**Background**

A fire brigade needs to see a fire from above: where it burns, where the heat hides and where its crews stand. It wants a six-rotor camera drone (hexacopter) that a pilot flies while a second operator aims the cameras. The maker is a small workshop that machines metal, plastics and wood and buys its electronics.

**Goals**

- Carry a thermal camera and a daylight camcorder, 0.7 kg together, and send either picture to the ground.
- Pan without end at 60°/s. Roll 30° each way, and tilt from 90° down to 30° up, at 90°/s.
- Keep the landing gear out of the level picture, whichever way the cameras look.
- Hover for at least 8 minutes on about 1,000 W at 22.2 V.
- Give full thrust of at least 1.7 times the take-off weight, and keep enough lift to land after one rotor fails.
- Let the camera unit come off in the field with hand tools, without opening the airframe.
- Hold rotors and camera drives still until a switch on the aircraft is pressed.

**Constraints**

- About 100 aircraft a year, at a middle price for professional equipment.
- Ready to fly, it fits a circle of 1.35 m and stands no higher than 550 mm.
- Mass 5.1 kg with cameras, without flight packs.
- It takes two of the brigade's flight packs, each 22.2 V, 100 Wh and 0.7 kg, with XT90 plugs.
- Both cameras have 1/4-20 UNC tripod sockets, 6 mm deep.
- It stands on ground that slopes 10°.
- It works outdoors in smoke, dust and passing spray.
- The workshop can't make or cut carbon laminate. A mould pays only for several thousand like pieces a year.

**Design reasoning**

## What the brief asks of six rotors

I expect a take-off mass of 7.45 kg with both packs, or 73 N. That is an estimate until the first aircraft is weighed. If one rotor fails and its opposite is throttled back, four must hold 73 N, or 18 N each. I choose motors and propellers for 24 N each, 144 N in all.

Propeller size settles the hover. With 381 mm propellers the ideal power is 6 × 12.2^1.5 / √(2 × 1.2 × 0.114) = 490 W. With half lost in blades, motors and controllers, it is about 1,000 W, or 45 A. Using 80% of 200 Wh gives 9.6 minutes.

The motors stand 405 mm from the centre, so neighbouring discs clear each other by 24 mm and the span is 1,191 mm.

## Choices that shape the layout

| Question | Chosen | Alternative | Why it loses |
|---|---|---|---|
| Propeller | 381 mm | 305 mm | Power rises by 381/305 to 1,250 W: 7.7 minutes |
| Landing gear | Three legs on the pan stage | Legs on the airframe | Panning sweeps the picture across them |
| Camera drives | Servo and toothed belt | Servo directly on the axis | Gear play reaches the picture in full; the belt divides it by four or more |
| Camera supply | Own 7.4 V pack | Through the slip ring | The drives and cameras draw 4 A; each ring carries 2 A |
| Arms | 25 × 0.7 mm tube | 16 × 1 mm tube | Three times softer in bending |
| Loaded plates | 7075 aluminium | Phenolic laminate | Lighter, but several times softer |

## Arms that are gripped, not drilled

Split clamps hold every tube, so no bolt hole weakens one. Two clamps, 52 and 105 mm from the centre, hold each arm between the hub plates. At full thrust the arm carries 24 N × 300 mm = 7.2 N m at the outer clamp. With a section modulus of 316 mm³ that is 23 MPa, against a fatigue strength of about 160 MPa. The motor rises about 0.9 mm, so stiffness sets the tube, not strength.

The same clamp half serves hub, motors, legs and gimbal. One aircraft takes 112 of them, or 11,200 a year, which pays for a mould. Its faces have 0.6° of draft, and a gap between the halves lets the bolts squeeze the tube.

## Legs that turn with the cameras

The booms lie at 60°, 180° and 300° from the view. Both front feet stay more than 70° off either lens's axis. The roll axis hangs from the rear boom.

The gimbal hangs on six rubber isolators at radius 61 mm. The feet stand at radius 291 mm, and that leverage is the price of this layout. If one foot takes all 73 N, the nearest isolator sees 73 × (1/6 + 291/(3 × 61)) = 128 N against its 140 N rating. From about 80 N on one foot the rubber would be overloaded, so six solid stops at radius 45 mm, 1 mm above the isolator plate, limit how far it is squeezed. Three catch washers, 1 mm under the isolator plate, hold the gimbal if the rubber tears.

## Three axes on one kind of drive

Each axis has a 96-tooth pulley, a 6 mm HTD 3M belt and a standard servo. The stabiliser board holds each servo to 1.1 A, about 0.75 N m.

| Axis | Ratio | Available | Needed | Servo speed |
|---|---|---|---|---|
| Pan | 4.8 | 3.6 N m | Bearing drag and inertia, to be measured | 48 rpm |
| Roll | 4 | 3 N m | 0.3 N m, for 1.5 kg hung 20 mm off balance | 60 rpm |
| Tilt | 4 | 3 N m | 0.4 N m, for 0.7 kg a full 60 mm off balance | 60 rpm |

The cameras' slots allow 10 mm each way to trim the tilt balance. To go forward more than 2 mm (thermal camera) or 5 mm (camcorder), a rubber pad must be notched round bolt heads. The drop tube leans 3° to bring the roll axis over the yoke's centre of mass.

The roll pivot is loaded most: about 1.5 kg hangs 155 mm ahead of it, or 2.3 N m. Its two 688 bearings stand 36 mm apart. The more loaded one carries 63 + 7 = 70 N, and the belt's 65 N adds 65 × 50/36 = 90 N. Even with the belt's pretension, that is light work against a static rating of about 570 N. Spacers between the inner rings take the shaft nut's force, so it doesn't load the balls.

## Pieces and how they are made

| Pieces | Material | Process | What it asks of the shape |
|---|---|---|---|
| Arms, booms, gimbal tubes | 7075 aluminium | Sawn from drawn tube | Plain square ends |
| Hub, motor, pan, isolator and roll plates, servo cheeks, hangers | 7075 aluminium | Drilled and routed | Flat, rounded inside corners |
| Trays, deck, plain cheeks, receiver and camera plates | Phenolic laminate | Drilled and routed | Light loads |
| Leg plates | 6061 aluminium, 3 mm | Laser-cut and bent | Two slight bends |
| Clamp halves | PA6-GF30 | Injection moulded | Draft, even webs |
| Tees, slip ring driver, switch bracket | PA12 | Powder printed | No tool at 100 to 300 a year |
| Housings and pulleys; shafts | 6061; 7075 | Turned or milled | Seats cut in one chucking |
| Dome | Polycarbonate | Vacuum formed | Open, tapered shell |
| Propellers | Beech | Routed from both sides | Hub keeps the plank's faces |

Motors, 40 A speed controllers, servos, belts, bearings, radios, slip ring and isolators are bought.

## Current and signals

Each pack has its own XT90 plug and AWG10 lead. If one pack drops out, the other carries the hover's 45 A, which is the plug's rating, and more as its voltage falls. The pilot must then land at once, and the plug's heating is to be tested. The flight supply has no main fuse, because a blown fuse would drop the aircraft. Each converter has its own.

Motor leads run inside the arms, with plastic liners at both ends. The slip ring carries only picture, data, the safety line and ground. Gimbal leads are tied along the tubes, with loops at roll and tilt. The 1 Ah gimbal pack lasts 15 minutes at 4 A, longer than a flight. Pilot and camera operator have a receiver each.

## Building it and taking it apart

1. Join the pan stage with loose nuts, push in the legs, and tighten on a flat table.
2. Fit spindle, roll pivot, yoke, cradle and cameras, then the gimbal's board and pack.
3. Join the hub with loose nuts, push in the arms, and tighten with the motor shafts upright in a jig.
4. Set the airframe on the isolator plate and drive nine screws from below.
5. Fit boards, trays, mast and wiring, then dome and propellers.

The same nine screws release the gimbal. Its one plug sits on the power board, so the dome's three screws must come out too.

## Check against the brief

The model that follows doesn't yet have the stiffer legs, their stronger mounting, the lower plug, the stops for roll and upward tilt, the coated boards or the sealed bearings. The legs and mounting hold up its release for flight; the rest must be in before the first delivery.

| Target | Verdict |
|---|---|
| Both cameras, 0.7 kg, 1/4-20 sockets | Met: the screws enter 5 mm |
| Either picture to the ground | Met by layout; range to be tested |
| Travel | Met: endless pan, roll ±30°, tilt −90° to +30° |
| 60 and 90°/s | To be tested |
| No legs in the level picture | Met: more than 70° off axis, so only a picture over 140° wide would show them |
| 8 minutes on 1,000 W at 22.2 V | To be tested; 9.6 minutes calculated |
| Thrust ratio 1.7 | 1.97 calculated; to be tested |
| Landing after a rotor failure | Four rotors give 1.3 times the weight; heading control to be tested |
| Camera unit off in the field | Missed: hand tools do it, but the plug is under the dome, which must come off first. The slip ring's lead needs a spray-proof plug under the hub instead, tied clear of the turning pan stage; its place and the lead's way there have still to be worked out |
| Still until the switch is pressed | Wired for it: throttles held at zero, servo supply off; both to be proved before the first flight |
| 1.35 m circle, 550 mm high | Met: 1,191 and 497 mm |
| 5.1 kg without packs | Missed: about 6.05 kg, and somewhat more with the stiffer legs and their mounting. Question to the brigade: is this acceptable, given that hover and thrust are worked out with 6.05 kg? |
| Two packs, XT90 plugs | A tray and plug for each; the brigade must give the packs' size, since the trays are 50 mm wide |
| 10° slope | Met: with the centre of mass no higher than the arms, it may lie 80 mm off the axis before the aircraft tips at 10° |
| Smoke, dust, spray | To be tested, but first the boards must be coated and the bearings given rubber seals: the hub is vented, the stabiliser board hangs uncovered and the bearings have only shields |
| 100 a year | Met by the chosen processes: only the clamp half, at 11,200 a year, needs an injection mould |
| Middle price | Not costed; parts and hours must be priced before release |

Aluminium in place of carbon explains part of the excess mass. These other weak spots are open too:

- A leg may buckle at about 110 N sideways at its foot, an estimate to be tested. A hard landing on one foot also drives the isolator plate against its stops and catches, which aren't sized for that yet, and may still overload an isolator. Either could tip the aircraft with its rotors turning, so the legs and their mounting, from the boom clamps to the isolator plate with its stops and catches, must be strengthened. All are to be sized for a hard landing and drop-tested, and will add some mass.
- At full roll toward the tilt drive, its pinion clears flat ground by only about 19 mm, so the gimbal must be level for landing, and its pan still. The stabiliser's software has yet to ensure both.
- Above about 27° of upward tilt, the cameras look into the rotor discs, and the picture's upper edge meets them sooner. The brigade has yet to say whether such a picture serves it.
- The gimbal has no brakes. Software limits its travel, and only downward tilt has a stop post. Roll and upward tilt must get stops too.

design.py (build123d, millimetres) builds the pieces and their assembly, and ends with product, the parts list, where each made piece names the folder of its shop programs. Part 1 of 3:

FILE: design.py
"""Fire brigade hexacopter: six tube arms on a plate hub, and a belt-driven three-axis camera gimbal whose legs turn with it."""
import math
from collections import defaultdict
from contextlib import contextmanager

from build123d import *


TUBE_D, TUBE_WALL, PLATE, THICK_PLATE = 25, 0.7, 2, 3
TUBE_R = TUBE_D / 2
M3_HOLE, M4_HOLE = 3.2, 4.3
CORNER = 3  # radius of routed corners
TUBE_BREAK, LEG_BREAK = 0.2, 0.3

# Split tube clamp, and the tee that takes two of its halves. Their bolts are tightened to 0.4 N m, about 650 N
CLAMP_H, CLAMP_T, CLAMP_GAP, BOLT_Y = 18, 7, 0.25, 16
CLAMP_BOSS, CLAMP_WEB, CLAMP_SADDLE, CLAMP_DRAFT = 3.7, 4, 2.4, 0.6
CLAMP_LEAN = (CLAMP_H - CLAMP_GAP) * math.tan(math.radians(CLAMP_DRAFT))
FACE = CLAMP_H + PLATE  # from a tube's axis to the outside of a plate on its clamp
TEE_X, TEE_LUG, TEE_D, TEE_FLOOR, TEE_H, TEE_PLAY = 13, 16, 30, 15, 42, 0.3
TEE_WASHER = (3.2, 9, 0.8)  # ISO 7093 M3: spreads each bolt's load on the tee's unfilled nylon

# Hub and arms
HEADING, ARM_Z, MOTOR_R = 240, 370, 405
ARMS = (30, 90, 150, 210, 270, 330)
BLADE_ANGLES = (-62, -2, 56, -59, 3, 49)
ARM_IN, ARM_LENGTH = 48, 380
ROOT_CLAMPS, TIP_CLAMP_X = (52, 105), 19
HUB_R, HUB_FLAT = 109, 19.5
HUB_TOP = ARM_Z + FACE
HUB_OPENING, HUB_WINDOW = 80, [(60, -11), (94, -30), (94, 30), (60, 11)]  # ways for tools and wires
HUB_EYE, HUB_VENT, HUB_PORT, HUB_PORT_R = 58, [(70, -16.5), (92, -29), (92, 29), (70, 16.5)], 26, 83  # air for the speed controllers
LINER = [(10.7, 0), (11.35, 0), (11.65, 0.5), (11.65, 14), (10.7, 14), (10.1, 13.2), (10.1, 0.8)]
LAMP_ARMS, LAMP_BOARD = (30, 210, 270), (46, 18, 1.6)
STROBE_ARM, STROBE_R, STROBE, STROBE_TIES = 330, 366, (24, 14, 9), (332, 172)

# Motor, adapter and propeller
MOTOR_D, MOTOR_H, MOTOR_BASE_H, MOTOR_BELL_TOP, MOTOR_SHAFT = 42.5, 38, 13.5, 31.5, 5
MOTOR_BOLT_R, MOTOR_THREAD, MOTOR_LEAD_Z = 12.5, 4.5, 6  # four M3 on a 25 circle
STATOR_D, STATOR_BORE = 35, 14  # 12 teeth facing 14 magnets
MOTOR_BEARING, MOTOR_BEARING_Z = (11, 5), (1.6, MOTOR_BELL_TOP - 5)  # two 685ZZ
ADAPTER_H, ADAPTER_BOLT_R, ADAPTER_SINK, STUD_THREAD, STUD_TOP = 9, 6.5, 6, 20, 33
ADAPTER = [(0, 3), (2.5, 3), (2.5, 0.3), (2.8, 0), (9.7, 0), (10, 0.3), (10, ADAPTER_H), (3, ADAPTER_H), (3, STUD_TOP - 0.7), (2.3, STUD_TOP), (0, STUD_TOP)]
CONE_H = 2.5
CONE_WASHER = [(3.1, 0), (8.5, 0), (8.5, 1), (6, CONE_H), (3.1, CONE_H)]
PROP_D, PROP_HUB, PROP_BORE = 381, 11, 6.1
PROP_BALANCE, PROP_PROOF = 1, 8600  # g mm left after balancing (0.6 N at full speed), and rpm of the proof spin
BLADE = [  # radius, chord, thickness, pitch angle, how far the thickness is carried toward the leading edge
    (0, 27, 17, 0, 0), (8, 24, 16, 0, 0), (16, 20, 12, 10, 0.15), (25, 21, 8, 18, 0.3), (38, 27, 5.8, 18, 0.45), (60, 31, 4.8, 16, 0.5),
    (90, 31, 4.2, 13, 0.5), (120, 27, 3.7, 10, 0.5), (150, 21, 3.1, 8, 0.5), (175, 16, 2.6, 7, 0.45), (PROP_D / 2, 11, 2.2, 6, 0.4)]

# Dome
DOME_R, DOME_WALL, DOME_NECK, DOME_LIP, DOME_RIM = 87, 1.15, 19, 4.5, 100.5  # inside; the skirt flares from the neck down to the lip
DOME_SCREW_R, DOME_SCREWS, DOME_STEP, DOME_CLEAR, DOME_WASHER = 92, (80, 200, 320), 12, 0.4, 1

# Under the dome and between the hub plates
POWER_D, POWER_EYE, BOARD_T, POWER_LIFT = 110, 22, 1.6, 10
POST_R, POSTS, DECK_LIFT, DECK_D = 46, (90, 150, 270, 330), 30, 104
POWER_Z = HUB_TOP + POWER_LIFT
DECK_Z = POWER_Z + BOARD_T + DECK_LIFT
AUTOPILOT, AUTOPILOT_PAD, RECEIVER, TELEMETRY, RADIO_Y = (53, 38, 15), (48, 34, 3), (30, 18, 9), (40, 18, 9), 32
ESC, ESC_R, ESC_TIE_R = (42, 10, 24), 63, 64
STUB_WEDGE, STUB_R, STUB_Z, STUB_D, STUB_LENGTH, STUB_STUD = 120, 95, 14, 8, 52, 7  # the telemetry aerial

# Battery trays and straps
TRAY_IN, TRAY_OUT, TRAY_PAST, TRAY_TIES = 106.5, 157, 5, (140, 164)  # the ends lie TRAY_PAST beyond the arms' middles
TRAY_HOLE, TRAY_PITCH = (11, 14), (9, 22)
STRAP_W, STRAP_T, STRAP_H = 27, 1.5, 57
TIE_W, TIE_T = 2.5, 1

# GPS mast, safety switch, video transmitter, battery plugs
MAST_ANGLE, MAST_R, MAST_D, MAST_LENGTH, MAST_SEAT = 352, 119, 4, 80, 11
MAST_LUG = [(-28, -18), (-4, -18), (8, -7), (8, 7), (-28, 40)]  # on the hub's top plate, about the mast
MAST_FOOT = [(1.5, 0), (7, 0), (7, 3), (4, 6), (4, 20.5), (3.5, 21), (2.05, 21), (2.05, MAST_SEAT), (1.5, MAST_SEAT)]
PUCK_D, PUCK_H, DISH_FLOOR, DISH_H, DISH_R = 50, 12, 3, 10, 27
DISH = [(0, 0), (2.05, 0), (2.05, -10), (4.5, -10), (6, 0), (DISH_R - 1, 1), (DISH_R, 2), (DISH_R, DISH_H), (PUCK_D / 2 + 0.2, DISH_H), (PUCK_D / 2 + 0.2, DISH_FLOOR), (0, DISH_FLOOR)]
SWITCH_ARM, SWITCH_R, SWITCH_Z, SWITCH_LEAN, SWITCH = 330, 117, 23, 20, (18, 46, 9)
BRACKET_IN, BRACKET_OUT, BRACKET_W, BRACKET_TOP, BRACKET_TIES = 111, 149, 18, 15, (130, 145)
VIDEO_ARM, VIDEO_R, VIDEO, VIDEO_TIE_R, AERIAL_R, AERIAL_Z, AERIAL_D = 150, 234, (56, 24, 12), 243, 296, -50, 34
BATTERY_PLUGS = [((126, 26, 365), 36), ((-170, -104, 348), 222)]  # where the leads enter, and the way each points
XT90, XT90_PITCH = (28, 21, 10), 11

# Belt drives: HTD 3M, 6 wide
PITCH, PULLEY_TEETH, PAN_PINION, PINION, BELT_TEETH = 3, 96, 20, 24, 115
BELT_W, BELT_LAND, BELT_BACK, BELT_TOOTH = 6, 0.38, 0.8, (1.7, 1.2)  # the round tooth's width at its root, and its height
GROOVE_D, GROOVE_SINK, TOOTH_TIP = 2, 0.3, 0.3
PULLEY_Z, PULLEY_T, PULLEY_BORE, PULLEY_BOLT_R, PULLEY_HUB, PULLEY_RIM, SPOKE = 28, 7, 15, 11, 15, 42, 3
PULLEY_TOP = PULLEY_Z + PULLEY_T

# Standard servo: the ears' underside at z = 0, the output on the z axis
SERVO, SERVO_UP, SERVO_DOWN, SERVO_MID, SERVO_EARS, SERVO_HOLES = (40.4, 20), 10, 26.7, -10.1, (54.5, 2.5), (49.5, 10)
SERVO_BAND, SPLINE_D, SPLINE_TOP, SERVO_SLIDE = (-18, -4), 5.9, 15.4, 3
SERVO_Z = CLAMP_H - SERVO_EARS[1]
SERVO_ANGLE, PAN_SERVO_ANGLE = 150, 240
PAN_SINK = 4  # the pan drive lies this much lower, under the isolators' screws

# Flanged bearings: bore, outside, width, flange diameter, flange width; their housings: spigot, flange, screw circle radius
F688, F6901 = (8, 16, 5, 18, 1.1), (12, 24, 6, 26.5, 1.5)
PIVOT_HOUSING, PAN_HOUSING = (20, 32, 12.75), (28, 42, 17.5)
HOUSING_END, HOUSING_FLANGE, BEARING_PRESS = 19.4, 5, 0.01
END_ROOM, END_BAND = 0.1, 0.02  # room under each bearing's flange, so that the shaft's nut bears on the spacer and not on the balls; plus or minus on the housings' and spacers' ends
PIVOT_END, PAN_END = HOUSING_END + END_ROOM + F688[4], HOUSING_END + END_ROOM + F6901[4]
POT_H = 6

# Pan stage and legs; the gimbal's x is the cameras' view
GIMBAL_YAW = HEADING - 360 / PULLEY_TEETH
BOOM_Z, BOOMS, BOOM_IN, BOOM_LENGTH = 303, (60, 180, 300), 27, 185
PAN_CLAMPS, LEG_CLAMPS, RECEIVER_CLAMP = (31, 69), (168, 208), 123
LEG_EDGE, LEG_CHORD, FOOT_IN, FOOT_OUT, FOOT_PAD, FOOT_PROUD = 5, 5.5, 281.5, 301.5, 3, 1
FOOT_SCREWS, LEG_BRACE, LEG_RUNG = [(282.5, 26), (289, 8)], [(175.5, 276), (260, 114)], 94
LEG_BENDS, LEG_BEND_R = (274, 46), 12
ISOLATOR_D, ISOLATOR_H, ISOLATOR_R, ISOLATOR_THREAD, ISOLATOR_WASHER = 15, 10, 61, 4, 0.8  # one under each arm
STAR_HUB, STAR_ARM = 20, (19, 8)  # the isolator plate's middle, and its arms' width at the axis and at the isolator
CATCH_R, CATCH_H, CATCH_HOLE = 35, 14, 9  # washers 1 mm under that plate catch the gimbal if the isolators stretch or tear
BUMP_R, BUMP_H = 45, 9  # spacers 1 mm above that plate limit how far a landing squeezes the isolators
SPINDLE_TURN = 30  # puts the pan pulley's spokes between the catches' screws
SLIP_RING_D, SLIP_RING_H, SLIP_RING_Z, SLIP_STUB, SLIP_FLAT = 12.4, 20, 38, 5, 2
DRIVER_D, DRIVER_BORE, DRIVER_END, DRIVER_LEG, DRIVER_W, DRIVER_T, DRIVER_PLAY = 7, 4, -51, (22, 27), 10, 3, 0.15
MAGNET, MAGNET_SEAT, PAN_SENSOR_X = (14, 24, 3), 8.5, 19  # bore, outside and width of the ring by which the stabiliser board reads the pan angle
STABILISER, STABILISER_X, STABILISER_HOLES, STABILISER_DROP = (46, 84), -39, (37, 75), 10
PACK, PACK_AT, PACK_STRAP_W, PACK_STRAP_Y, SHELF_LIP, CUSHION_T = (30, 72, 16), (-91, 14), 12, (-6, 34), 3, 2

# Yoke and cradle
TILT_X, TILT_Z, YOKE_Y, YOKE_REACH, YOKE_RISE = 30, 147, 127, 114, 8
DROP_LEAN = 3  # the drop tube is clamped leaning toward the tilt drive, so that the yoke hangs balanced on the roll axis
ROLL_Y = (BOOM_Z - TILT_Z) * math.tan(math.radians(DROP_LEAN))
PIVOT_CLAMPS, IDLE_CLAMPS, PIVOT_GAP, CHEEK_NOSE = (-25, -55), (-25, -34), 21, 17
STOP_AT, STOP_H = (PIVOT_CLAMPS[1], -BOLT_Y), 12  # a post on one clamp bolt meets the hanger beyond the tilt range
BAR_X = TILT_X - YOKE_REACH * math.cos(math.radians(YOKE_RISE))
BAR_DROP = YOKE_REACH * math.sin(math.radians(YOKE_RISE))
BAR_LENGTH, BAR_CLAMP_Y, ROLL_FLANGE = 290, 38, 7
DROP_X = BAR_X - FACE - ROLL_FLANGE - PULLEY_TOP
DROP_LENGTH, SIDE_LENGTH = BOOM_Z - TEE_FLOOR - TILT_Z - PIVOT_GAP, YOKE_REACH - TEE_FLOOR - PIVOT_GAP
HANGER_Y, HANGER_DROP, HANGER_RAKE, HANGER_W, CRADLE_LENGTH = 96, 60, 31, 10, 200
CRADLE_X = TILT_X + HANGER_DROP * math.sin(math.radians(HANGER_RAKE))
CRADLE_Z = TILT_Z - HANGER_DROP * math.cos(math.radians(HANGER_RAKE))
CAMERA_CLAMPS, CAMERA_SCREW_X, CAMERA_PLATE_BACK, CAMERA_PAD = (-68, -39, 1, 51), -39, -85, (36, 30, 4)
CAMERA_TIES = [(CAMERA_PLATE_BACK + 2.5, y) for y in (-30, -64)]
THERMAL_Y, THERMAL_AXIS, DAYLIGHT_Y, DAYLIGHT_AXIS = -52, 25, 18, 30
TRIPOD_D, TRIPOD_DEPTH = 6.35, 6  # 1/4-20 UNC tripod sockets, ISO 1222, under each camera's middle
SENSOR_BOARD, SENSOR_SHIFT = (41, 24, 1), 5

# Turned shafts, as (radius, z) about the middle of their bearing housing
JOURNAL, SHOULDER, SEAT, FLANGE = F688[0] / 2 - 0.005, 5.2, PULLEY_BORE / 2 - 0.02, 15
HEAD_Z, HUB_END, POT_END, NUT_THREAD = HANGER_Y - YOKE_Y, PULLEY_TOP + 3, PIVOT_END + POT_H, 11
SET_SCREW_Z, FLAT_R, FLAT_W = 25, 3.5, 6


def threaded_end(seat, way=1):
    """The journal stops short of the washer's seat; a relief and an M6 thread follow."""
    return [(r, way * (seat + z)) for r, z in ((JOURNAL, -0.8), (JOURNAL - 0.3, -0.5), (2.3, -0.5), (2.3, 1.5), (3, 1.5), (3, NUT_THREAD - 0.7), (2.3, NUT_THREAD), (0, NUT_THREAD))]


TILT_HEAD = [(0, HEAD_Z - 4), (TUBE_R - 0.4, HEAD_Z - 4), (TUBE_R, HEAD_Z - 3.6), (TUBE_R, HEAD_Z + 4), (SHOULDER, HEAD_Z + 4), (SHOULDER, -PIVOT_END), (JOURNAL, -PIVOT_END)]
DRIVE_SHAFT, IDLE_SHAFT = TILT_HEAD + threaded_end(HUB_END), TILT_HEAD + threaded_end(POT_END)
PULLEY_SEAT = [(SHOULDER, PIVOT_END), (SHOULDER, 22), (SEAT - 0.5, 22), (SEAT, 22.5), (SEAT, PULLEY_TOP), (FLANGE, PULLEY_TOP)]
ROLL_FACE = PULLEY_TOP + ROLL_FLANGE
ROLL_SHAFT = [*threaded_end(POT_END, -1)[::-1], (JOURNAL, PIVOT_END), *PULLEY_SEAT, (FLANGE, ROLL_FACE), (SEAT, ROLL_FACE), (SEAT, ROLL_FACE + 1.6), (SEAT - 0.4, ROLL_FACE + PLATE), (0, ROLL_FACE + PLATE)]
PULLEY_HUB_PROFILE = [(F688[0] / 2 + 0.01, PIVOT_END), *PULLEY_SEAT, (FLANGE, HUB_END - 0.4), (FLANGE - 0.4, HUB_END), (F688[0] / 2 + 0.01, HUB_END)]
SPINDLE_FLANGE, SPINDLE_END, SPINDLE_THREAD, SPINDLE_TOP, SPINDLE_BORE, PAN_WASHER = PULLEY_TOP - PAN_SINK + 2 * THICK_PLATE, -46, -32.5, 52, 8, 12
SPINDLE = [(SPINDLE_BORE / 2, SPINDLE_END), (5.3, SPINDLE_END), (6, SPINDLE_END + 0.7), (6, SPINDLE_THREAD), (5.3, SPINDLE_THREAD), (5.3, SPINDLE_THREAD + 2), (5.995, SPINDLE_THREAD + 2),
           (5.995, PAN_END), (SEAT - 0.3, PAN_END), (SEAT, PAN_END + 0.3), (SEAT, SPINDLE_FLANGE), (FLANGE, SPINDLE_FLANGE), (FLANGE, SPINDLE_FLANGE + 3), (7.8, SPINDLE_FLANGE + 3),
           (7.8, SPINDLE_TOP), (6.65, SPINDLE_TOP), (6.25, SPINDLE_TOP - 0.4), (6.25, SLIP_RING_Z), (SPINDLE_BORE / 2, SLIP_RING_Z)]

# Connectors, as their nets from pin 1 on
FLIGHT_LEAD = ["GND", "+5V", "VSENSE", *(f"PWM{k}" for k in range(1, 7)), "DOWN", "UP", "ARMED", "GND"]  # DOWN and UP: the serial link to the gimbal
SLIP_LEAD = ["VIDEO", "SCREEN", "GND", "RUN", "DOWN", "UP"]  # SCREEN; RUN: pulled to ground, it lets the gimbal's servos have power
VIDEO_LEAD, LAMP_LEAD, RECEIVER_LEAD = ["+12V", "GND", "VIDEO", "SCREEN"], ["+12V", "GND"], ["GND", "+5V", "PPM"]
POWER_LEAD = ["GND", "VBAT"]  # XT30 and XT90: pin 1, on the chamfered side, is minus
SERVO_LEADS = {axis: ["GND", f"+7V4_{axis.upper()}", f"{axis.upper()}_PWM"] for axis in ("pan", "roll", "tilt")}
POT_LEADS = {axis: ["GND", "+5V", f"{axis.upper()}_ANGLE"] for axis in ("roll", "tilt")}
SENSOR_LEAD, THERMAL_LEAD, DAYLIGHT_LEAD = ["+5V", "SCL", "SDA", "GND"], ["+5V", "GND", "THERMAL", "SCREEN"], ["+7V4_CAMERA", "GND", "DAYLIGHT", "SCREEN"]
YOKE_LEAD = DAYLIGHT_LEAD + THERMAL_LEAD + SENSOR_LEAD + POT_LEADS["tilt"]
PACK_PADS, PACK_PAD_R, ESC_SOCKET_R, SIGNAL_AT, SERVICE_AT, EYE_PLUG_R, FLIGHT_PLUG_R = (30, 210), 40, 47, (47.5, 12), (47, -14), 18, 32  # on the power board
PACK_PAD = (14, 4.4)  # pitch and hole of the plated pads for the packs' leads
STABILISER_PLUGS = {"J1": (-16, -24), "J2": (18, 16), "J3": (17, -24), "J4": (0, 37), "J5": (-1, 28.5), "J6": (-17, -10), "J7": (-18, 13.5)}
SERVO_AMPS = 1.1  # the stabiliser board holds each servo to this: 0.75 N m, or 65 N in the belt

UP = (Align.CENTER, Align.CENTER, Align.MIN)
DOWN = (Align.CENTER, Align.CENTER, Align.MAX)


def polar(angle, r, across=0):
    a = math.radians(angle)
    return r * math.cos(a) - across * math.sin(a), r * math.sin(a) + across * math.cos(a)


def circle_of(r, count, start=0):
    return [polar(start + 360 * k / count, r) for k in range(count)]


def clamp_holes(radii, angles=(0,)):
    return [polar(a, r, y) for a in angles for r in radii for y in (-BOLT_Y, BOLT_Y)]


def pitch_radius(teeth):
    return teeth * PITCH / (2 * math.pi)


def centres(teeth):
    """From the large pulley to a pinion of so many teeth, with the belt taut."""
    r1, r2, c = pitch_radius(PULLEY_TEETH), pitch_radius(teeth), 75
    for _ in range(20):
        a = math.asin((r1 - r2) / c)
        c = (BELT_TEETH * PITCH - r1 * (math.pi + 2 * a) - r2 * (math.pi - 2 * a)) / (2 * math.cos(a))
    return c


PIVOT_SERVO = Pos(*polar(SERVO_ANGLE, centres(PINION))) * Rot(0, 0, 180)
PAN_SERVO = Rot(0, 0, PAN_SERVO_ANGLE) * Pos(centres(PAN_PINION), 0) * Rot(0, 0, 180)
SERVO_SCREWS = [(SERVO_MID + i * SERVO_HOLES[0] / 2, j * SERVO_HOLES[1] / 2) for i in (-1, 1) for j in (-1, 1)]
ISOLATORS, CATCHES = [polar(a, ISOLATOR_R) for a in ARMS], circle_of(CATCH_R, 3)
BUMPS = [polar(a, BUMP_R) for a in ARMS]
SWITCH_SEAT = Pos(SWITCH_R, 0, SWITCH_Z) * Rot(0, SWITCH_LEAN, 0)


# ---------------------------------------------------------------- features that several pieces share

def holes(points, d=M3_HOLE):
    with Locations(*points):
        Circle(d / 2, mode=Mode.SUBTRACT)


def rounded(points, radius):
    with BuildSketch(mode=Mode.PRIVATE) as shape:
        with BuildLine():
            Polyline(*points, close=True)
        make_face()
        fillet(shape.vertices(), radius)
    return shape.sketch


def round_corners(sketch, radius=CORNER):
    """Rounds every corner at which the outline breaks."""
    def breaks(vertex):
        ways = [e.tangent_at(t) for e in sketch.edges() for t in (0, 1) if (e.position_at(t) - Vector(vertex)).length < 1e-4]
        return abs(ways[0].dot(ways[1])) < 0.999
    fillet([v for v in sketch.vertices() if breaks(v)], radius)


def servo_window(place, belt_line=0):
    """The window for a servo's case, with open slots in which it slides along its belt's line to tension it."""
    slide = [abs(v) for v in polar(belt_line, SERVO_SLIDE)]
    with Locations(place):
        with Locations((SERVO_MID, 0)):
            RectangleRounded(SERVO[0] + 0.5 + slide[0], SERVO[1] + 0.5 + slide[1], 1.2, mode=Mode.SUBTRACT)
        with Locations(*[Vector(x, y) - Vector(polar(belt_line, math.copysign(1, x))) for x, y in SERVO_SCREWS]):
            SlotCenterToCenter(SERVO_SLIDE + 2, M3_HOLE, belt_line, mode=Mode.SUBTRACT)


def half_section(profile):
    with BuildSketch(Plane.XZ, mode=Mode.PRIVATE) as section:
        with BuildLine():
            Polyline(*profile, close=True)
        make_face()
    return section.sketch


def turned(profile):
    with BuildPart() as piece:
        revolve(half_section(profile), Axis.Z)
    return piece.part


def ring_profile(bore, d, length):
    return [(bore / 2, 0), (d / 2, 0), (d / 2, length), (bore / 2, length)]


def tube(length, open_ends=True):
    with BuildPart() as piece:
        with BuildSketch(Plane.YZ):
            Circle(TUBE_R)
            Circle(TUBE_R - TUBE_WALL, mode=Mode.SUBTRACT)
        extrude(amount=length)
        if open_ends:
            chamfer(piece.edges().filter_by(GeomType.CIRCLE), TUBE_BREAK)
    return piece.part


# ---------------------------------------------------------------- tubes and clamps

def make_arm_tube():
    return tube(ARM_LENGTH, open_ends=False)  # each end lies between a liner and a clamp


def make_leg_boom():
    return tube(BOOM_LENGTH)


def make_drop_tube():
    return tube(DROP_LENGTH)


def make_roll_bar():
    return tube(BAR_LENGTH)


def make_side_tube():
    return tube(SIDE_LENGTH)


def make_cradle_tube():
    return tube(CRADLE_LENGTH)


def make_clamp_half():
    """The tube runs along x, the bolts along z. Two halves leave a gap, so that the bolts squeeze the tube."""
    high = CLAMP_H - CLAMP_GAP
    with BuildPart() as half:
        for side in (-1, 1):  # the saddle stands square on each drafted face of the web
            Cylinder(TUBE_R + CLAMP_SADDLE, CLAMP_T, rotation=(0, side * (90 - CLAMP_DRAFT), 90 - 90 * side), align=UP)
        for thick, mode in ((CLAMP_T, Mode.INTERSECT), (CLAMP_WEB, Mode.ADD)):  # the saddle's flanks, then the web
            with BuildSketch(Plane.XZ):
                with Locations((0, CLAMP_GAP)):
                    Trapezoid(thick, high, 90 - CLAMP_DRAFT, align=(Align.CENTER, Align.MIN))
            extrude(amount=BOLT_Y, both=True, mode=mode)
        with Locations((0, -BOLT_Y, CLAMP_GAP), (0, BOLT_Y, CLAMP_GAP)):
            Cone(CLAMP_BOSS, CLAMP_BOSS - CLAMP_LEAN, high, align=UP)
            Cone(M3_HOLE / 2 + CLAMP_LEAN, M3_HOLE / 2, high, align=UP, mode=Mode.SUBTRACT)
        Cylinder(TUBE_R, 2 * CLAMP_T, rotation=(0, 90, 0), mode=Mode.SUBTRACT)
        web = half.faces().filter_by(GeomType.PLANE).filter_by(lambda f: abs(abs(f.center().X) - CLAMP_WEB / 2) < 0.3)
        fillet([e for f in web for e in f.edges() if e.center().Z < CLAMP_H - 0.01], 0.8)
    return half.part


def make_tee():
    """Sits on a tube along x; a second tube is bonded into its socket along z."""
    with BuildPart() as tee:
        Cylinder(TEE_D / 2, TEE_H, align=UP)
        with BuildSketch():
            RectangleRounded(2 * TEE_X + TEE_WASHER[1], 2 * BOLT_Y + TEE_WASHER[1], TEE_WASHER[1] / 2)
        extrude(amount=TEE_LUG)
        split(bisect_by=Plane.XY.offset(CLAMP_GAP))
        Cylinder(TUBE_R, 4 * TEE_X, rotation=(0, 90, 0), mode=Mode.SUBTRACT)
        socket = TUBE_R + TEE_PLAY / 2
        revolve(half_section([(0, TEE_FLOOR), (socket, TEE_FLOOR), (socket, TEE_H - 0.7), (socket + 0.7, TEE_H), (0, TEE_H)]), Axis.Z, mode=Mode.SUBTRACT)
        with Locations(*[(x, y, TEE_LUG) for x, y in clamp_holes((-TEE_X, TEE_X))]):
            Cylinder(1.7, TEE_LUG, align=DOWN, mode=Mode.SUBTRACT)
    return tee.part


def make_mouth_liner():
    return turned(LINER)


# ---------------------------------------------------------------- airframe

HUB_OUTLINE = [polar(a, HUB_R, y) for a in ARMS for y in (-HUB_FLAT, HUB_FLAT)]
WEDGES = [a - 30 for a in ARMS]  # each arm's speed controller stands in the wedge before it


def make_hub_top_plate():
    window = rounded(HUB_WINDOW, CORNER)
    with BuildPart() as plate:
        with BuildSketch() as outline:
            Polygon(*HUB_OUTLINE, align=None)
            Polygon(*[polar(MAST_ANGLE, MAST_R + x, y) for x, y in MAST_LUG], align=None)
            round_corners(outline)
            Circle(HUB_OPENING / 2, mode=Mode.SUBTRACT)
            with PolarLocations(0, len(WEDGES), WEDGES[0]):
                add(window, mode=Mode.SUBTRACT)
            holes([polar(a, HUB_PORT_R) for a in ARMS], HUB_PORT)
            holes(clamp_holes(ROOT_CLAMPS, ARMS))
            holes([polar(a, POST_R) for a in POSTS] + [polar(a, DOME_SCREW_R) for a in DOME_SCREWS] + [polar(MAST_ANGLE, MAST_R)])
        extrude(amount=PLATE)
    return plate.part


def make_hub_bottom_plate():
    vent = rounded(HUB_VENT, CORNER)
    with BuildPart() as plate:
        with BuildSketch() as outline:
            Polygon(*HUB_OUTLINE, align=None)
            round_corners(outline)
            Circle(HUB_EYE / 2, mode=Mode.SUBTRACT)
            with Locations(*[Rot(0, 0, a) for a in WEDGES if a != STUB_WEDGE]):
                add(vent, mode=Mode.SUBTRACT)
            holes([polar(a, HUB_PORT_R) for a in ARMS], HUB_PORT)
            holes(clamp_holes(ROOT_CLAMPS, ARMS) + CATCHES + BUMPS)
            holes(ISOLATORS, M4_HOLE)
            holes([polar(STUB_WEDGE, STUB_R)], 6.2)
            holes([polar(a, ESC_TIE_R, s * (ESC[1] + TIE_T) / 2) for a in WEDGES for s in (-1, 1)])
        extrude(amount=PLATE)
    return plate.part


def make_motor_plate():
    with BuildPart() as plate:
        with BuildSketch():
            RectangleRounded(2 * TIP_CLAMP_X + 8, 2 * BOLT_Y + 8, 4)
            Circle(8, mode=Mode.SUBTRACT)  # clears the shaft's circlip
            holes(clamp_holes((-TIP_CLAMP_X, TIP_CLAMP_X)) + circle_of(MOTOR_BOLT_R, 4, 45))
        extrude(amount=PLATE)
    return plate.part


def make_propeller_adapter():
    with BuildPart() as adapter:
        revolve(half_section(ADAPTER), Axis.Z)
        with Locations(*[(x, y, ADAPTER_H) for x, y in circle_of(ADAPTER_BOLT_R, 3)]):
            Cylinder(1.35, ADAPTER_H, align=DOWN, mode=Mode.SUBTRACT)
            Cylinder(2.4, ADAPTER_SINK, align=DOWN, mode=Mode.SUBTRACT)  # M2.5 cap screws
    return adapter.part


def make_cone_washer():
    return turned(CONE_WASHER)


def blade_section(x, chord, thick, angle, nose, lead):
    """The aerofoil across x, with its leading edge raised and toward lead * y."""
    def point(k):
        c, s = lead * math.cos(k * math.pi / 8), math.sin(k * math.pi / 8)
        y, z = polar(angle, chord / 2 * c, thick / 2 * (s * (1 + nose * c) + nose * (s * s - 0.6)))
        return Vector(x, lead * y, PROP_HUB / 2 + z)

    def side(start, end):
        slopes = [(point(k + h) - point(k)) / h for k, h in ((start, 0.02), (end, -0.02))]
        return Edge.make_spline([point(k) for k in range(start, end + 1)], slopes, parameters=list(range(end - start + 1)), scale=False)
    return Face(Wire([side(0, 8), side(8, 12), side(12, 16)]))


def blade_row(r):
    """The table's values at a radius, faired over 5 mm to each side."""
    def straight(x):
        a, b = next(((a, b) for a, b in zip(BLADE, BLADE[1:]) if x <= b[0]), BLADE[-2:])
        return [u + (v - u) * (x - a[0]) / (b[0] - a[0]) for u, v in zip(a[1:], b[1:])]
    return [sum(values) / 5 for values in zip(*(straight(abs(r + k * 2.5)) for k in range(-2, 3)))]


def make_propeller_ccw():
    stations = [k * PROP_D / 48 for k in range(-24, 25)]
    with BuildPart() as propeller:
        loft([blade_section(x, *blade_row(x), math.copysign(1, x)) for x in stations])
        Box(2 * PROP_D, PROP_D, PROP_HUB, align=UP, mode=Mode.INTERSECT)  # the hub keeps the plank's two faces
        Cylinder(PROP_BORE / 2, 3 * PROP_HUB, mode=Mode.SUBTRACT)
    return propeller.part


def make_propeller_cw():
    with BuildPart() as propeller:
        mirror(make_propeller_ccw(), Plane.XZ)
    return propeller.part


def dome_shape(wall, below=0):
    """The solid that reaches wall beyond the dome's inner face, with a flat seat for each screw."""
    r, high, lip = DOME_R + wall, DOME_NECK + 0.6 * wall, DOME_LIP + 0.5 * wall
    neck = (math.sqrt(r * r - high * high), high)
    with BuildPart() as shape:
        with BuildSketch(Plane.XZ) as section:
            with BuildLine():
                Polyline(neck, (DOME_RIM + wall - 0.15 * lip, lip), (DOME_RIM + wall + 0.15 * below, -below), (0, -below), (0, r))
                RadiusArc((0, r), neck, r)
            make_face()
            for z, radius in ((high, 10 - wall), (lip, 4 + wall)):
                fillet(section.vertices().filter_by(lambda v: abs(v.Y - z) < 1e-3), radius)
        revolve(axis=Axis.Z)
        with Locations(*[(*polar(a, DOME_SCREW_R), DOME_STEP + wall) for a in DOME_SCREWS]):
            Cone(6.6 + wall / 2, 3.4 + wall / 2, 8, align=DOWN)
            Cone(4.6 - 0.75 * wall, 7.6 - 0.75 * wall, 14, align=UP, mode=Mode.SUBTRACT)
    return shape.part


def make_dome():
    with BuildPart() as dome:
        add(dome_shape(DOME_WALL))
        add(dome_shape(0, 1), mode=Mode.SUBTRACT)
        split(bisect_by=Plane.XY.offset(DOME_CLEAR))  # it stands on its three spacers, with the rim just clear of the hub
        with Locations(*[(*polar(a, DOME_SCREW_R), DOME_STEP) for a in DOME_SCREWS]):
            Cylinder(1.7, 5, mode=Mode.SUBTRACT)
    return dome.part


def make_battery_tray():
    """Lies across two arms, which run at 30 degrees to each side of x."""
    def end(x):
        return x * math.tan(math.radians(30)) + TRAY_PAST / math.cos(math.radians(30))
    side = [(TRAY_IN, end(TRAY_IN)), (TRAY_OUT - 8, end(TRAY_OUT - 8)), (TRAY_OUT, end(TRAY_OUT - 8) - 8)]
    outline = rounded([(x, -y) for x, y in side] + side[::-1], CORNER)
    diamond = rounded([(TRAY_HOLE[0] / 2, 0), (0, TRAY_HOLE[1] / 2), (-TRAY_HOLE[0] / 2, 0), (0, -TRAY_HOLE[1] / 2)], 1.5)
    ties = [polar(s * 30, r, -s * (TUBE_R + TIE_T / 2)) for s in (-1, 1) for r in TRAY_TIES]
    grid = [((TRAY_IN + TRAY_OUT) / 2 + i * TRAY_PITCH[0], (j + i % 2 / 2) * TRAY_PITCH[1]) for i in range(-2, 3) for j in range(-4, 5)]
    with BuildPart() as tray:
        with BuildSketch():
            add(outline)
            with Locations(*[p for p in grid if abs(p[1]) < end(p[0]) - 11 and min(math.dist(p, t) for t in ties) > 9.5]):
                add(diamond, mode=Mode.SUBTRACT)
            holes(ties)
        extrude(amount=PLATE)
    return tray.part


def make_avionics_deck():
    with BuildPart() as deck:
        with BuildSketch():
            Circle(DECK_D / 2)
            holes([polar(a, POST_R) for a in POSTS])
            with PolarLocations(38, 2, HEADING):
                SlotOverall(28, 12, rotation=90, mode=Mode.SUBTRACT)
        extrude(amount=PLATE)
    return deck.part


def make_mast_foot():
    return turned(MAST_FOOT)


def make_mast():
    with BuildPart() as mast:
        Cylinder(MAST_D / 2, MAST_LENGTH, align=UP)
    return mast.part


def make_gps_dish():
    return turned(DISH)


def make_switch_bracket():
    """A saddle on the arm, which runs along x, with a leaning seat for the switch."""
    slope = math.tan(math.radians(SWITCH_LEAN))
    lip = SWITCH_R + 8
    with BuildPart() as bracket:
        with BuildSketch(Plane.XZ):
            Polygon((BRACKET_IN, 9.5), (BRACKET_OUT, 9.5), (BRACKET_OUT, BRACKET_TOP), (lip, BRACKET_TOP), (lip, SWITCH_Z - slope * (lip - SWITCH_R)),
                    (BRACKET_IN, SWITCH_Z + slope * (SWITCH_R - BRACKET_IN)), align=None)
        extrude(amount=BRACKET_W / 2, both=True)
        fillet(bracket.edges().filter_by(Axis.Z).group_by(Axis.X)[-1], 2)
        Cylinder(TUBE_R, 3 * BRACKET_OUT, rotation=(0, 90, 0), mode=Mode.SUBTRACT)
    return bracket.part


# ---------------------------------------------------------------- circuit boards

STABILISER_POSTS = [(i * STABILISER_HOLES[0] / 2, j * STABILISER_HOLES[1] / 2) for i in (-1, 1) for j in (-1, 1)]
SENSOR_HOLES = [(x, SENSOR_SHIFT) for x in (-BOLT_Y, BOLT_Y)]


def make_power_board():
    with BuildPart() as board:
        with BuildSketch():
            Circle(POWER_D / 2)
            Circle(POWER_EYE / 2, mode=Mode.SUBTRACT)
            holes([polar(a, POST_R) for a in POSTS])
            holes([polar(a, PACK_PAD_R, s * PACK_PAD[0] / 2) for a in PACK_PADS for s in (-1, 1)], PACK_PAD[1])
        extrude(amount=BOARD_T)
    return board.part


def make_stabiliser_board():
    with BuildPart() as board:
        with BuildSketch():
            Rectangle(*STABILISER)
            holes(STABILISER_POSTS)
        extrude(amount=BOARD_T)
    return board.part


def make_sensor_board():
    with BuildPart() as board:
        with BuildSketch():
            Rectangle(*SENSOR_BOARD[:2])
            holes(SENSOR_HOLES)
        extrude(amount=SENSOR_BOARD[2])
    return board.part


def make_lamp_board():
    with BuildPart() as board:
        Box(*LAMP_BOARD, align=UP)
    return board.part


# ---------------------------------------------------------------- pan stage and legs

def pan_outline():
    Circle(30)
    with PolarLocations(0, len(BOOMS), BOOMS[0]):
        Rectangle(PAN_CLAMPS[1] + 5, 2 * FACE, align=(Align.MIN, Align.CENTER))


def pan_holes():
    Circle(PAN_HOUSING[0] / 2, mode=Mode.SUBTRACT)
    with PolarLocations(sum(PAN_CLAMPS) / 2, len(BOOMS), BOOMS[0]):
        RectangleRounded(27, 28, 4, mode=Mode.SUBTRACT)
    holes(clamp_holes(PAN_CLAMPS, BOOMS) + circle_of(PAN_HOUSING[2], 3))


def make_pan_top_plate():
    with BuildPart() as plate:
        with BuildSketch() as outline:
            pan_outline()
            Rectangle(centres(PAN_PINION) - SERVO_MID + SERVO_EARS[0] / 2 + 5, 32, PAN_SERVO_ANGLE, align=(Align.MIN, Align.CENTER))
            round_corners(outline, 2)
            pan_holes()
            holes([polar(PAN_SERVO_ANGLE, CATCH_R)], 12)  # a driver passes to the catches
            servo_window(PAN_SERVO)
        extrude(amount=PLATE)
    return plate.part


def make_pan_bottom_plate():
    with BuildPart() as plate:
        with BuildSketch() as outline:
            pan_outline()
            with Locations((STABILISER_X, 0)):
                Rectangle(*STABILISER)
            with Locations((PACK_AT[0] - PACK[0] / 2 - 2 * SHELF_LIP, -FACE)):  # shelf for the gimbal's pack
                Rectangle(PACK[0] + 4 * SHELF_LIP, FACE + PACK_STRAP_Y[1] + PACK_STRAP_W, align=Align.MIN)
            round_corners(outline, 2)
            with Locations(*[(PACK_AT[0] + s * (PACK[0] + SHELF_LIP) / 2, y) for s in (-1, 1) for y in PACK_STRAP_Y]):
                SlotCenterToCenter(PACK_STRAP_W, SHELF_LIP, 90, mode=Mode.SUBTRACT)  # its two straps pass through
            pan_holes()
            with Locations((STABILISER_X, -31), (STABILISER_X, 31)):
                SlotOverall(26, 12, mode=Mode.SUBTRACT)
            holes([(STABILISER_X + x, y) for x, y in STABILISER_POSTS] + [(sum(DRIVER_LEG) / 2, 0)])
        extrude(amount=PLATE)
    return plate.part


def make_isolator_plate():
    root, tip = (w / 2 for w in STAR_ARM)
    with BuildPart() as plate:
        with BuildSketch() as outline:
            Circle(STAR_HUB)
            with PolarLocations(0, len(ARMS), ARMS[0]):
                Polygon((0, -root), (ISOLATOR_R, -tip), (ISOLATOR_R, tip), (0, root), align=None)
            with Locations(*ISOLATORS):
                Circle(ISOLATOR_D / 2)
            with PolarLocations(CATCH_R / 2, len(CATCHES)):
                SlotCenterToCenter(CATCH_R, CATCH_HOLE + 5)
            round_corners(outline, 1.5)
            Circle(PULLEY_BORE / 2, mode=Mode.SUBTRACT)
            holes(circle_of(PULLEY_BOLT_R, 3, SPINDLE_TURN))
            holes(ISOLATORS, M4_HOLE)
            holes(CATCHES, CATCH_HOLE)
        extrude(amount=THICK_PLATE)
    return plate.part


def make_pulley_spacer():
    with BuildPart() as spacer:
        with BuildSketch():
            Circle(FLANGE)
            Circle(PULLEY_BORE / 2, mode=Mode.SUBTRACT)
            holes(circle_of(PULLEY_BOLT_R, 3))
        extrude(amount=THICK_PLATE)
    return spacer.part


def make_slip_ring_driver():
    """Hangs under the pan stage. Its hollow stem rises through the spindle, carries the slip ring's leads and turns its rotor by the flat."""
    (near, far), toe, top = DRIVER_LEG, PAN_HOUSING[0] / 2, SLIP_RING_Z - 0.5
    with BuildPart() as driver:
        with BuildSketch(Plane.XZ):
            Polygon((0, DRIVER_END), (far, DRIVER_END), (far, -FACE), (toe, -FACE), (toe, -FACE - DRIVER_T), (near, -FACE - DRIVER_T),
                    (near, DRIVER_END + DRIVER_T), (0, DRIVER_END + DRIVER_T), align=None)
        extrude(amount=DRIVER_W / 2, both=True)
        with Locations(((near + far) / 2, 0, -FACE)):
            Cone(1.5, 1.3, PLATE, align=UP)  # a pip clocks it on the plate
        with Locations((0, 0, DRIVER_END)):
            Cylinder(DRIVER_W / 2, DRIVER_T, align=UP)
            Cylinder(DRIVER_D / 2, top - DRIVER_END, align=UP)
            Cylinder(DRIVER_BORE / 2, top - DRIVER_END, align=UP, mode=Mode.SUBTRACT)
            Cone(DRIVER_BORE / 2 + 1, DRIVER_BORE / 2, 1.5, align=UP, mode=Mode.SUBTRACT)
        with BuildSketch(Plane.XY.offset(top)):
            Circle(SLIP_STUB / 2 + DRIVER_PLAY)
            split(bisect_by=Plane.YZ.offset(SLIP_FLAT + DRIVER_PLAY), keep=Keep.BOTTOM)
        extrude(amount=-SLIP_STUB, mode=Mode.SUBTRACT)
        with Locations((PAN_HOUSING[2], 0, -FACE - DRIVER_T)):
            Cylinder(1.7, DRIVER_T, align=UP, mode=Mode.SUBTRACT)
            Cylinder(3.2, -DRIVER_END, align=DOWN, mode=Mode.SUBTRACT)  # the screw and its key pass the arm
    return driver.part


def make_receiver_plate():
    with BuildPart() as plate:
        with BuildSketch():
            with Locations((-12, 0)):
                RectangleRounded(32, 2 * FACE, 4)
            holes(clamp_holes((0,)))
        extrude(amount=PLATE)
    return plate.part


def on_line(line, z, shift=0):
    (x0, z0), (x1, z1) = line
    return x0 + (x1 - x0) * (z - z0) / (z1 - z0) + shift, z


LEG_TOP, LEG_KNEE = BOOM_Z + BOLT_Y + LEG_EDGE, BOOM_Z - BOLT_Y - LEG_EDGE
LEG_INNER, LEG_OUTER = [(LEG_CLAMPS[0] - LEG_EDGE, LEG_KNEE), (FOOT_IN, FOOT_PROUD)], [(LEG_CLAMPS[1] + LEG_EDGE, LEG_KNEE), (FOOT_OUT, FOOT_PROUD)]


def leg_outline():
    """The truss seen from the side, as (radius, height): two chords, a brace and a rung."""
    def inner(z):
        return on_line(LEG_INNER, z, LEG_CHORD)

    def outer(z):
        return on_line(LEG_OUTER, z, -LEG_CHORD)
    edge = rounded([(LEG_INNER[0][0], LEG_TOP), *LEG_INNER, *LEG_OUTER[::-1], (LEG_OUTER[0][0], LEG_TOP)], 4)
    windows = [rounded(points, 1.1) for points in (
        [on_line(LEG_BRACE, LEG_KNEE - 1, LEG_CHORD / 2), on_line(LEG_BRACE, 140, LEG_CHORD / 2), outer(140), outer(LEG_KNEE - 1)],
        [inner(258), inner(LEG_RUNG), outer(LEG_RUNG + 5), on_line(LEG_BRACE, 258, -LEG_CHORD / 2)],
        [inner(LEG_RUNG - 6), inner(32), outer(36), outer(LEG_RUNG - 1)])]
    with BuildSketch(mode=Mode.PRIVATE) as truss:
        add(edge)
        add(windows, mode=Mode.SUBTRACT)
        with Locations((sum(LEG_CLAMPS) / 2, BOOM_Z)):
            RectangleRounded(29, 2 * BOLT_Y, 4, mode=Mode.SUBTRACT)
        holes([(r, BOOM_Z + z) for r, z in clamp_holes(LEG_CLAMPS)] + FOOT_SCREWS, 3.4)
    return truss.sketch


def make_leg_plate_left():
    inside = [(CLAMP_H, LEG_TOP + 1), (CLAMP_H, LEG_BENDS[0]), (FOOT_PAD / 2, LEG_BENDS[1]), (FOOT_PAD / 2, 0)]
    truss = leg_outline()
    with BuildPart() as plate:
        with BuildSketch(Plane.YZ) as edge_on:
            Polygon(*inside, *[(y + THICK_PLATE, z) for y, z in inside[::-1]], align=None)
            for corner, radius in ((inside[1], LEG_BEND_R), ((CLAMP_H + THICK_PLATE, LEG_BENDS[0]), LEG_BEND_R + THICK_PLATE),
                                   (inside[2], LEG_BEND_R + THICK_PLATE), ((FOOT_PAD / 2 + THICK_PLATE, LEG_BENDS[1]), LEG_BEND_R)):
                fillet(edge_on.vertices().sort_by_distance((*corner, 0))[0], radius)
        extrude(amount=FOOT_OUT + 10)
        with BuildSketch(Plane.XZ):
            add(truss)
        extrude(amount=2 * FACE, both=True, mode=Mode.INTERSECT)
    return plate.part


def make_leg_plate_right():
    with BuildPart() as plate:
        mirror(make_leg_plate_left(), Plane.XZ)
    return plate.part


def make_foot_pad():  # rubber between the two plates
    outline = rounded([on_line(LEG_INNER, 31), on_line(LEG_INNER, 0), on_line(LEG_OUTER, 0), on_line(LEG_OUTER, 35)], 4)
    with BuildPart() as pad:
        with BuildSketch():
            add(outline)
            holes(FOOT_SCREWS)
        extrude(amount=FOOT_PAD)
    return pad.part


# ---------------------------------------------------------------- pivots and drives

def housing_profile(housing, bearing):
    bore, spigot, flange = (bearing[1] - BEARING_PRESS) / 2, housing[0] / 2 - 0.05, housing[1] / 2
    end = [(spigot, CLAMP_H - HOUSING_FLANGE), (flange, CLAMP_H - HOUSING_FLANGE), (flange, CLAMP_H), (spigot, CLAMP_H), (spigot, HOUSING_END - 0.3),
           (spigot - 0.3, HOUSING_END), (bore + 0.3, HOUSING_END), (bore, HOUSING_END - 0.3)]
    return [(r, -z) for r, z in end[::-1]] + end


def bearing_housing(housing, bearing):
    with BuildPart() as spool:
        revolve(half_section(housing_profile(housing, bearing)), Axis.Z)
        with Locations(*circle_of(housing[2], 3)):
            Cylinder(1.5, 2 * FACE, mode=Mode.SUBTRACT)  # M3 in both flanges
    return spool.part


def make_pan_housing():
    return bearing_housing(PAN_HOUSING, F6901)


def make_pivot_housing():
    return bearing_housing(PIVOT_HOUSING, F688)


PAN_SPACER = ring_profile(F6901[0] + 0.2, 15, 2 * (PAN_END - F6901[2]))
PIVOT_SPACER = ring_profile(F688[0] + 0.2, 2 * SHOULDER, 2 * (PIVOT_END - F688[2]))
PAN_COLLAR = [*ring_profile(F6901[0] + 0.2, 15, MAGNET_SEAT)[:3], (MAGNET[0] / 2 - 0.05, MAGNET_SEAT), *ring_profile(F6901[0] + 0.2, MAGNET[0] - 0.1, PAN_WASHER)[2:]]


def make_pan_spacer():
    return turned(PAN_SPACER)


def make_pivot_spacer():
    return turned(PIVOT_SPACER)


def make_pan_collar():
    return turned(PAN_COLLAR)


def flanged_shaft(profile):
    with BuildPart() as shaft:
        revolve(half_section(profile), Axis.Z)
        with Locations(*circle_of(PULLEY_BOLT_R, 3)):
            Cylinder(M3_HOLE / 2, SPINDLE_TOP, align=UP, mode=Mode.SUBTRACT)
    return shaft.part


def make_pan_spindle():
    return flanged_shaft(SPINDLE)


def make_roll_shaft():
    return flanged_shaft(ROLL_SHAFT)


def make_tilt_idle_shaft():
    return turned(IDLE_SHAFT)


def make_tilt_drive_shaft():  # its head is knurled, since one hanger's clamp takes the whole tilt torque from it
    with BuildPart() as shaft:
        revolve(half_section(DRIVE_SHAFT), Axis.Z)
        with Locations((FLAT_R, 0, SET_SCREW_Z)):
            Box(2, 10, FLAT_W, align=(Align.MIN, Align.CENTER, Align.CENTER), mode=Mode.SUBTRACT)  # for the hub's set screw
    return shaft.part


def make_pulley_hub():
    with BuildPart() as hub:
        revolve(half_section(PULLEY_HUB_PROFILE), Axis.Z)
        with Locations(*[(x, y, HUB_END) for x, y in circle_of(PULLEY_BOLT_R, 3)]):
            Hole(M3_HOLE / 2)
        with Locations(Pos(0, 0, SET_SCREW_Z) * Rot(0, 90, 0)):
            Cylinder(1.5, FLANGE, align=UP, mode=Mode.SUBTRACT)  # M3
    return hub.part


def toothed_disc(teeth):
    with BuildSketch(mode=Mode.PRIVATE) as disc:
        Circle(pitch_radius(teeth) - BELT_LAND)
        holes(circle_of(pitch_radius(teeth) - BELT_LAND - GROOVE_SINK, teeth), GROOVE_D)
        fillet(disc.vertices().filter_by(lambda v: math.hypot(v.X, v.Y) > pitch_radius(teeth) - BELT_LAND - 1e-4), TOOTH_TIP)
    return disc.sketch


def make_large_pulley():
    with BuildSketch() as windows:
        Circle(PULLEY_RIM)
        Circle(PULLEY_HUB, mode=Mode.SUBTRACT)
        with PolarLocations(0, 3):
            Rectangle(3 * PULLEY_RIM, SPOKE, mode=Mode.SUBTRACT)
        fillet(windows.vertices(), 3.5)
    with BuildPart() as pulley:
        with BuildSketch():
            add(toothed_disc(PULLEY_TEETH))
            add(windows.sketch, mode=Mode.SUBTRACT)
            Circle(PULLEY_BORE / 2, mode=Mode.SUBTRACT)
            holes(circle_of(PULLEY_BOLT_R, 3), 3)  # M3
        extrude(amount=PULLEY_T)
    return pulley.part


def cheek(clamps, driven=False):
    """The pivot lies at the origin, its tube toward -x."""
    back, shoulder = clamps[1] - 4, clamps[0] + 4
    with BuildPart() as plate:
        with BuildSketch() as outline:
            Circle(CHEEK_NOSE)
            Polygon((0, CHEEK_NOSE), (shoulder, FACE), (back, FACE), (back, -FACE), (shoulder, -FACE), (0, -CHEEK_NOSE), align=None)
            if driven:
                with Locations(PIVOT_SERVO * Pos(SERVO_MID, 3)):
                    Rectangle(SERVO_EARS[0] + 7, SERVO[1] + 18)
            round_corners(outline, 2)
            Circle(PIVOT_HOUSING[0] / 2, mode=Mode.SUBTRACT)
            if clamps == PIVOT_CLAMPS:
                with Locations((sum(clamps) / 2, 0)):
                    RectangleRounded(18, 12, 4, mode=Mode.SUBTRACT)
            holes(clamp_holes(clamps) + circle_of(PIVOT_HOUSING[2], 3))
            if driven:
                servo_window(PIVOT_SERVO, SERVO_ANGLE - 180)
        extrude(amount=PLATE)
    return plate.part


def make_cheek():
    return cheek(PIVOT_CLAMPS)


def make_idle_cheek():
    return cheek(IDLE_CLAMPS)


def make_servo_cheek():
    return cheek(PIVOT_CLAMPS, driven=True)

def make_roll_plate():
    """The roll axis lies at the origin, and +x points down."""
    with BuildPart() as plate:
        with BuildSketch() as outline:
            Circle(CHEEK_NOSE)
            with Locations((BAR_DROP, 0)):
                Rectangle(2 * FACE, 2 * BAR_CLAMP_Y + 10)
            round_corners(outline)
            Circle(PULLEY_BORE / 2, mode=Mode.SUBTRACT)
            holes(circle_of(PULLEY_BOLT_R, 3, DROP_LEAN) + [(BAR_DROP + x, y) for y, x in clamp_holes((-BAR_CLAMP_Y, BAR_CLAMP_Y))])
            holes([(BAR_DROP + 3, y) for y in (-22, 22)], 16)
        extrude(amount=PLATE)
    return plate.part


def make_hanger():
    with BuildPart() as plate:
        with BuildSketch():
            RectangleRounded(HANGER_W, HANGER_DROP + 2 * BOLT_Y + HANGER_W, 4)
            holes([(0, i * HANGER_DROP / 2 + j * BOLT_Y) for i in (-1, 1) for j in (-1, 1)])
        extrude(amount=PLATE)
    return plate.part


def make_camera_plate():
    """The cradle tube runs along y under the origin."""
    left, right = CAMERA_CLAMPS[-1] + 5, CAMERA_CLAMPS[0] - 5
    outline = rounded([(FACE, right), (FACE, left), (CAMERA_PLATE_BACK, left), (CAMERA_PLATE_BACK, right)], 4)
    with BuildPart() as plate:
        with BuildSketch():
            add(outline)
            holes([(x, y) for y, x in clamp_holes(CAMERA_CLAMPS)])
            with Locations((CAMERA_SCREW_X, THERMAL_Y), (CAMERA_SCREW_X, DAYLIGHT_Y)):
                SlotCenterToCenter(20, 6.5, mode=Mode.SUBTRACT)  # the cameras slide to trim the tilt axis's balance
            for a, b in zip(CAMERA_CLAMPS, CAMERA_CLAMPS[1:]):
                with Locations((0, (a + b) / 2)):
                    RectangleRounded(26, b - a - 12, 4, mode=Mode.SUBTRACT)
            with Locations((CAMERA_SCREW_X - 11, (THERMAL_Y + DAYLIGHT_Y) / 2)):
                RectangleRounded(42, 30, 4, mode=Mode.SUBTRACT)
            holes([(x + 4.5, y) for x, y in CAMERA_TIES], 4)  # for cable ties
        extrude(amount=PLATE)
    return plate.part


# ---------------------------------------------------------------- bought units

def make_motor_base():
    r = MOTOR_D / 2
    with BuildPart() as base:
        revolve(half_section([(MOTOR_SHAFT / 2 + 0.03, 0), (17.5, 0), (r, 6), (r, MOTOR_BASE_H), (r - 1.5, MOTOR_BASE_H), (r - 1.5, 7), (17, 5), (STATOR_BORE / 2, 5),
                              (STATOR_BORE / 2, MOTOR_BELL_TOP), (MOTOR_SHAFT / 2 + 0.03, MOTOR_BELL_TOP)]), Axis.Z)
        with BuildSketch(Plane.XY.offset(8)):
            with PolarLocations(r, 3, 90, 270):
                Rectangle(8, 20)  # cooling slots
        extrude(amount=2.5, mode=Mode.SUBTRACT)
        with Locations((r - 2, 0, MOTOR_LEAD_Z)):
            Box(4.5, 11, 4.5)  # the leads' outlet
        with Locations(*circle_of(MOTOR_BOLT_R, 4, 45)):
            Cylinder(1.5, 6, align=UP, mode=Mode.SUBTRACT)
        Cylinder(MOTOR_BEARING[0] / 2 - 1, MOTOR_H, align=UP, mode=Mode.SUBTRACT)
        with Locations(*[(0, 0, z) for z in (0, *MOTOR_BEARING_Z)]):
            Cylinder(MOTOR_BEARING[0] / 2, MOTOR_BEARING[1], align=UP, mode=Mode.SUBTRACT)
    return base.part


def make_motor_bearing():
    bore, r, width = MOTOR_SHAFT / 2 + 0.02, MOTOR_BEARING[0] / 2, MOTOR_BEARING[1]
    side = [(bore, 0), (bore + 0.8, 0), (bore + 0.8, 0.3), (r - 0.8, 0.3), (r - 0.8, 0), (r, 0)]
    return turned(side + [(x, width - z) for x, z in side[::-1]])


def make_motor_stator():
    with BuildPart() as stator:
        revolve(half_section([(STATOR_BORE / 2, 12), (15, 12), (STATOR_D / 2, 15), (STATOR_D / 2, 30), (15, 32.5), (10, 32.5), (STATOR_BORE / 2, 30)]), Axis.Z)
        with PolarLocations(STATOR_D / 2, 12):
            Box(16, 1.4, MOTOR_H, align=UP, mode=Mode.SUBTRACT)
    return stator.part


def make_motor_bell():
    with BuildPart() as bell:
        with BuildSketch(Plane.XY.offset(MOTOR_BASE_H + 0.5)):
            Circle(MOTOR_D / 2)
            Circle(MOTOR_D / 2 - 1.5, mode=Mode.SUBTRACT)
            with PolarLocations(STATOR_D / 2 + 1.5, 14):
                Rectangle(2.2, 6)  # magnets
        extrude(amount=MOTOR_BELL_TOP - MOTOR_BASE_H - 0.5)
    return bell.part


def make_motor_cap():
    """The vented cap with its shaft and circlip."""
    r, shaft = MOTOR_D / 2, MOTOR_SHAFT / 2
    with BuildPart() as cap:
        revolve(half_section([(0, 0.3), (4, 0.3), (4, 1.5), (shaft, 1.5), (shaft, MOTOR_BELL_TOP + 0.1), (6, MOTOR_BELL_TOP + 0.1), (9, 33.2), (r - 2, 33.2), (r - 1.5, MOTOR_BELL_TOP),
                              (r, MOTOR_BELL_TOP), (r, 34), (17, 37), (10, MOTOR_H), (shaft - 0.02, MOTOR_H), (shaft - 0.02, MOTOR_H + 2.5), (0, MOTOR_H + 2.5)]), Axis.Z)
        with Locations((0, 0, MOTOR_BELL_TOP + 1)):
            with PolarLocations(15.2, 5, 20):
                Cone(3.9, 5.8, 6, align=UP, mode=Mode.SUBTRACT)
        with Locations(*[(x, y, MOTOR_H) for x, y in circle_of(ADAPTER_BOLT_R, 3)]):
            Cylinder(1.25, 4, align=DOWN, mode=Mode.SUBTRACT)
    return cap.part


def case(size, corner=2, edge=0.8):
    with BuildPart() as box:
        with BuildSketch():
            RectangleRounded(*size[:2], corner)
        extrude(amount=size[2])
        fillet(box.edges().group_by(Axis.Z)[-1], edge)
    return box.part


def sleeved(size):
    with BuildPart() as unit:
        Box(*size, align=UP)
        fillet(unit.edges().filter_by(Axis.X), 2)
    return unit.part


def make_speed_controller():
    return sleeved(ESC)


def make_video_transmitter():
    return sleeved(VIDEO)


def make_flight_controller():
    return case(AUTOPILOT)


def make_receiver():
    return case(RECEIVER)


def make_telemetry_radio():
    return case(TELEMETRY)


def make_gimbal_pack():
    return case(PACK, 3, 2)


def make_pack_cushion():  # keeps the soft cells off the metal shelf
    with BuildPart() as cushion:
        with BuildSketch():
            RectangleRounded(*PACK[:2], CORNER)
        extrude(amount=CUSHION_T)
    return cushion.part


def make_damping_pad():
    with BuildPart() as pad:
        with BuildSketch():
            RectangleRounded(*AUTOPILOT_PAD[:2], CORNER)
        extrude(amount=AUTOPILOT_PAD[2])
    return pad.part


def make_camera_pad():
    with BuildPart() as pad:
        with BuildSketch():
            RectangleRounded(*CAMERA_PAD[:2], CORNER)
            Circle(3.5, mode=Mode.SUBTRACT)
        extrude(amount=CAMERA_PAD[2])
    return pad.part


def make_safety_switch():
    with BuildPart() as switch:
        add(case(SWITCH))
        with Locations(Pos(SWITCH[0] / 2, 0, SWITCH[2] / 2) * Rot(0, 90, 0)):
            Cylinder(3, 4)  # button
    return switch.part


def make_strobe():
    """Hangs under the tube, which runs along x."""
    with BuildPart() as strobe:
        with Locations(Pos(0, 0, 2 - TUBE_R) * Rot(180, 0, 0)):
            add(case(STROBE))
        Cylinder(TUBE_R, 2 * STROBE[0], rotation=(0, 90, 0), mode=Mode.SUBTRACT)
    return strobe.part


def make_gps_puck():
    with BuildPart() as puck:
        Cylinder(PUCK_D / 2, PUCK_H, align=UP)
        fillet(puck.edges().group_by(Axis.Z)[-1], 3)
    return puck.part


def make_video_aerial():
    """SMA plug at the origin, a semi-rigid stem, and the mushroom below its bend."""
    reach, drop = AERIAL_R - VIDEO_R - VIDEO[0] / 2, AERIAL_Z + TUBE_R + VIDEO[2] / 2
    with BuildPart() as aerial:
        with Locations((reach, 0, drop)):
            Cylinder(AERIAL_D / 2, 16)
        fillet(aerial.edges().filter_by(GeomType.CIRCLE), 6)
        with Locations((reach, 0, drop + 8)):
            Cone(5, 2.5, 6, align=UP)
        with BuildLine():
            FilletPolyline((0, 0, 0), (reach, 0, 0), (reach, 0, drop), radius=16)
        with BuildSketch(Plane.YZ):
            Circle(1.6)
        sweep()
        with BuildSketch(Plane.YZ):
            RegularPolygon(4, 6, major_radius=False)
        extrude(amount=12)
    return aerial.part
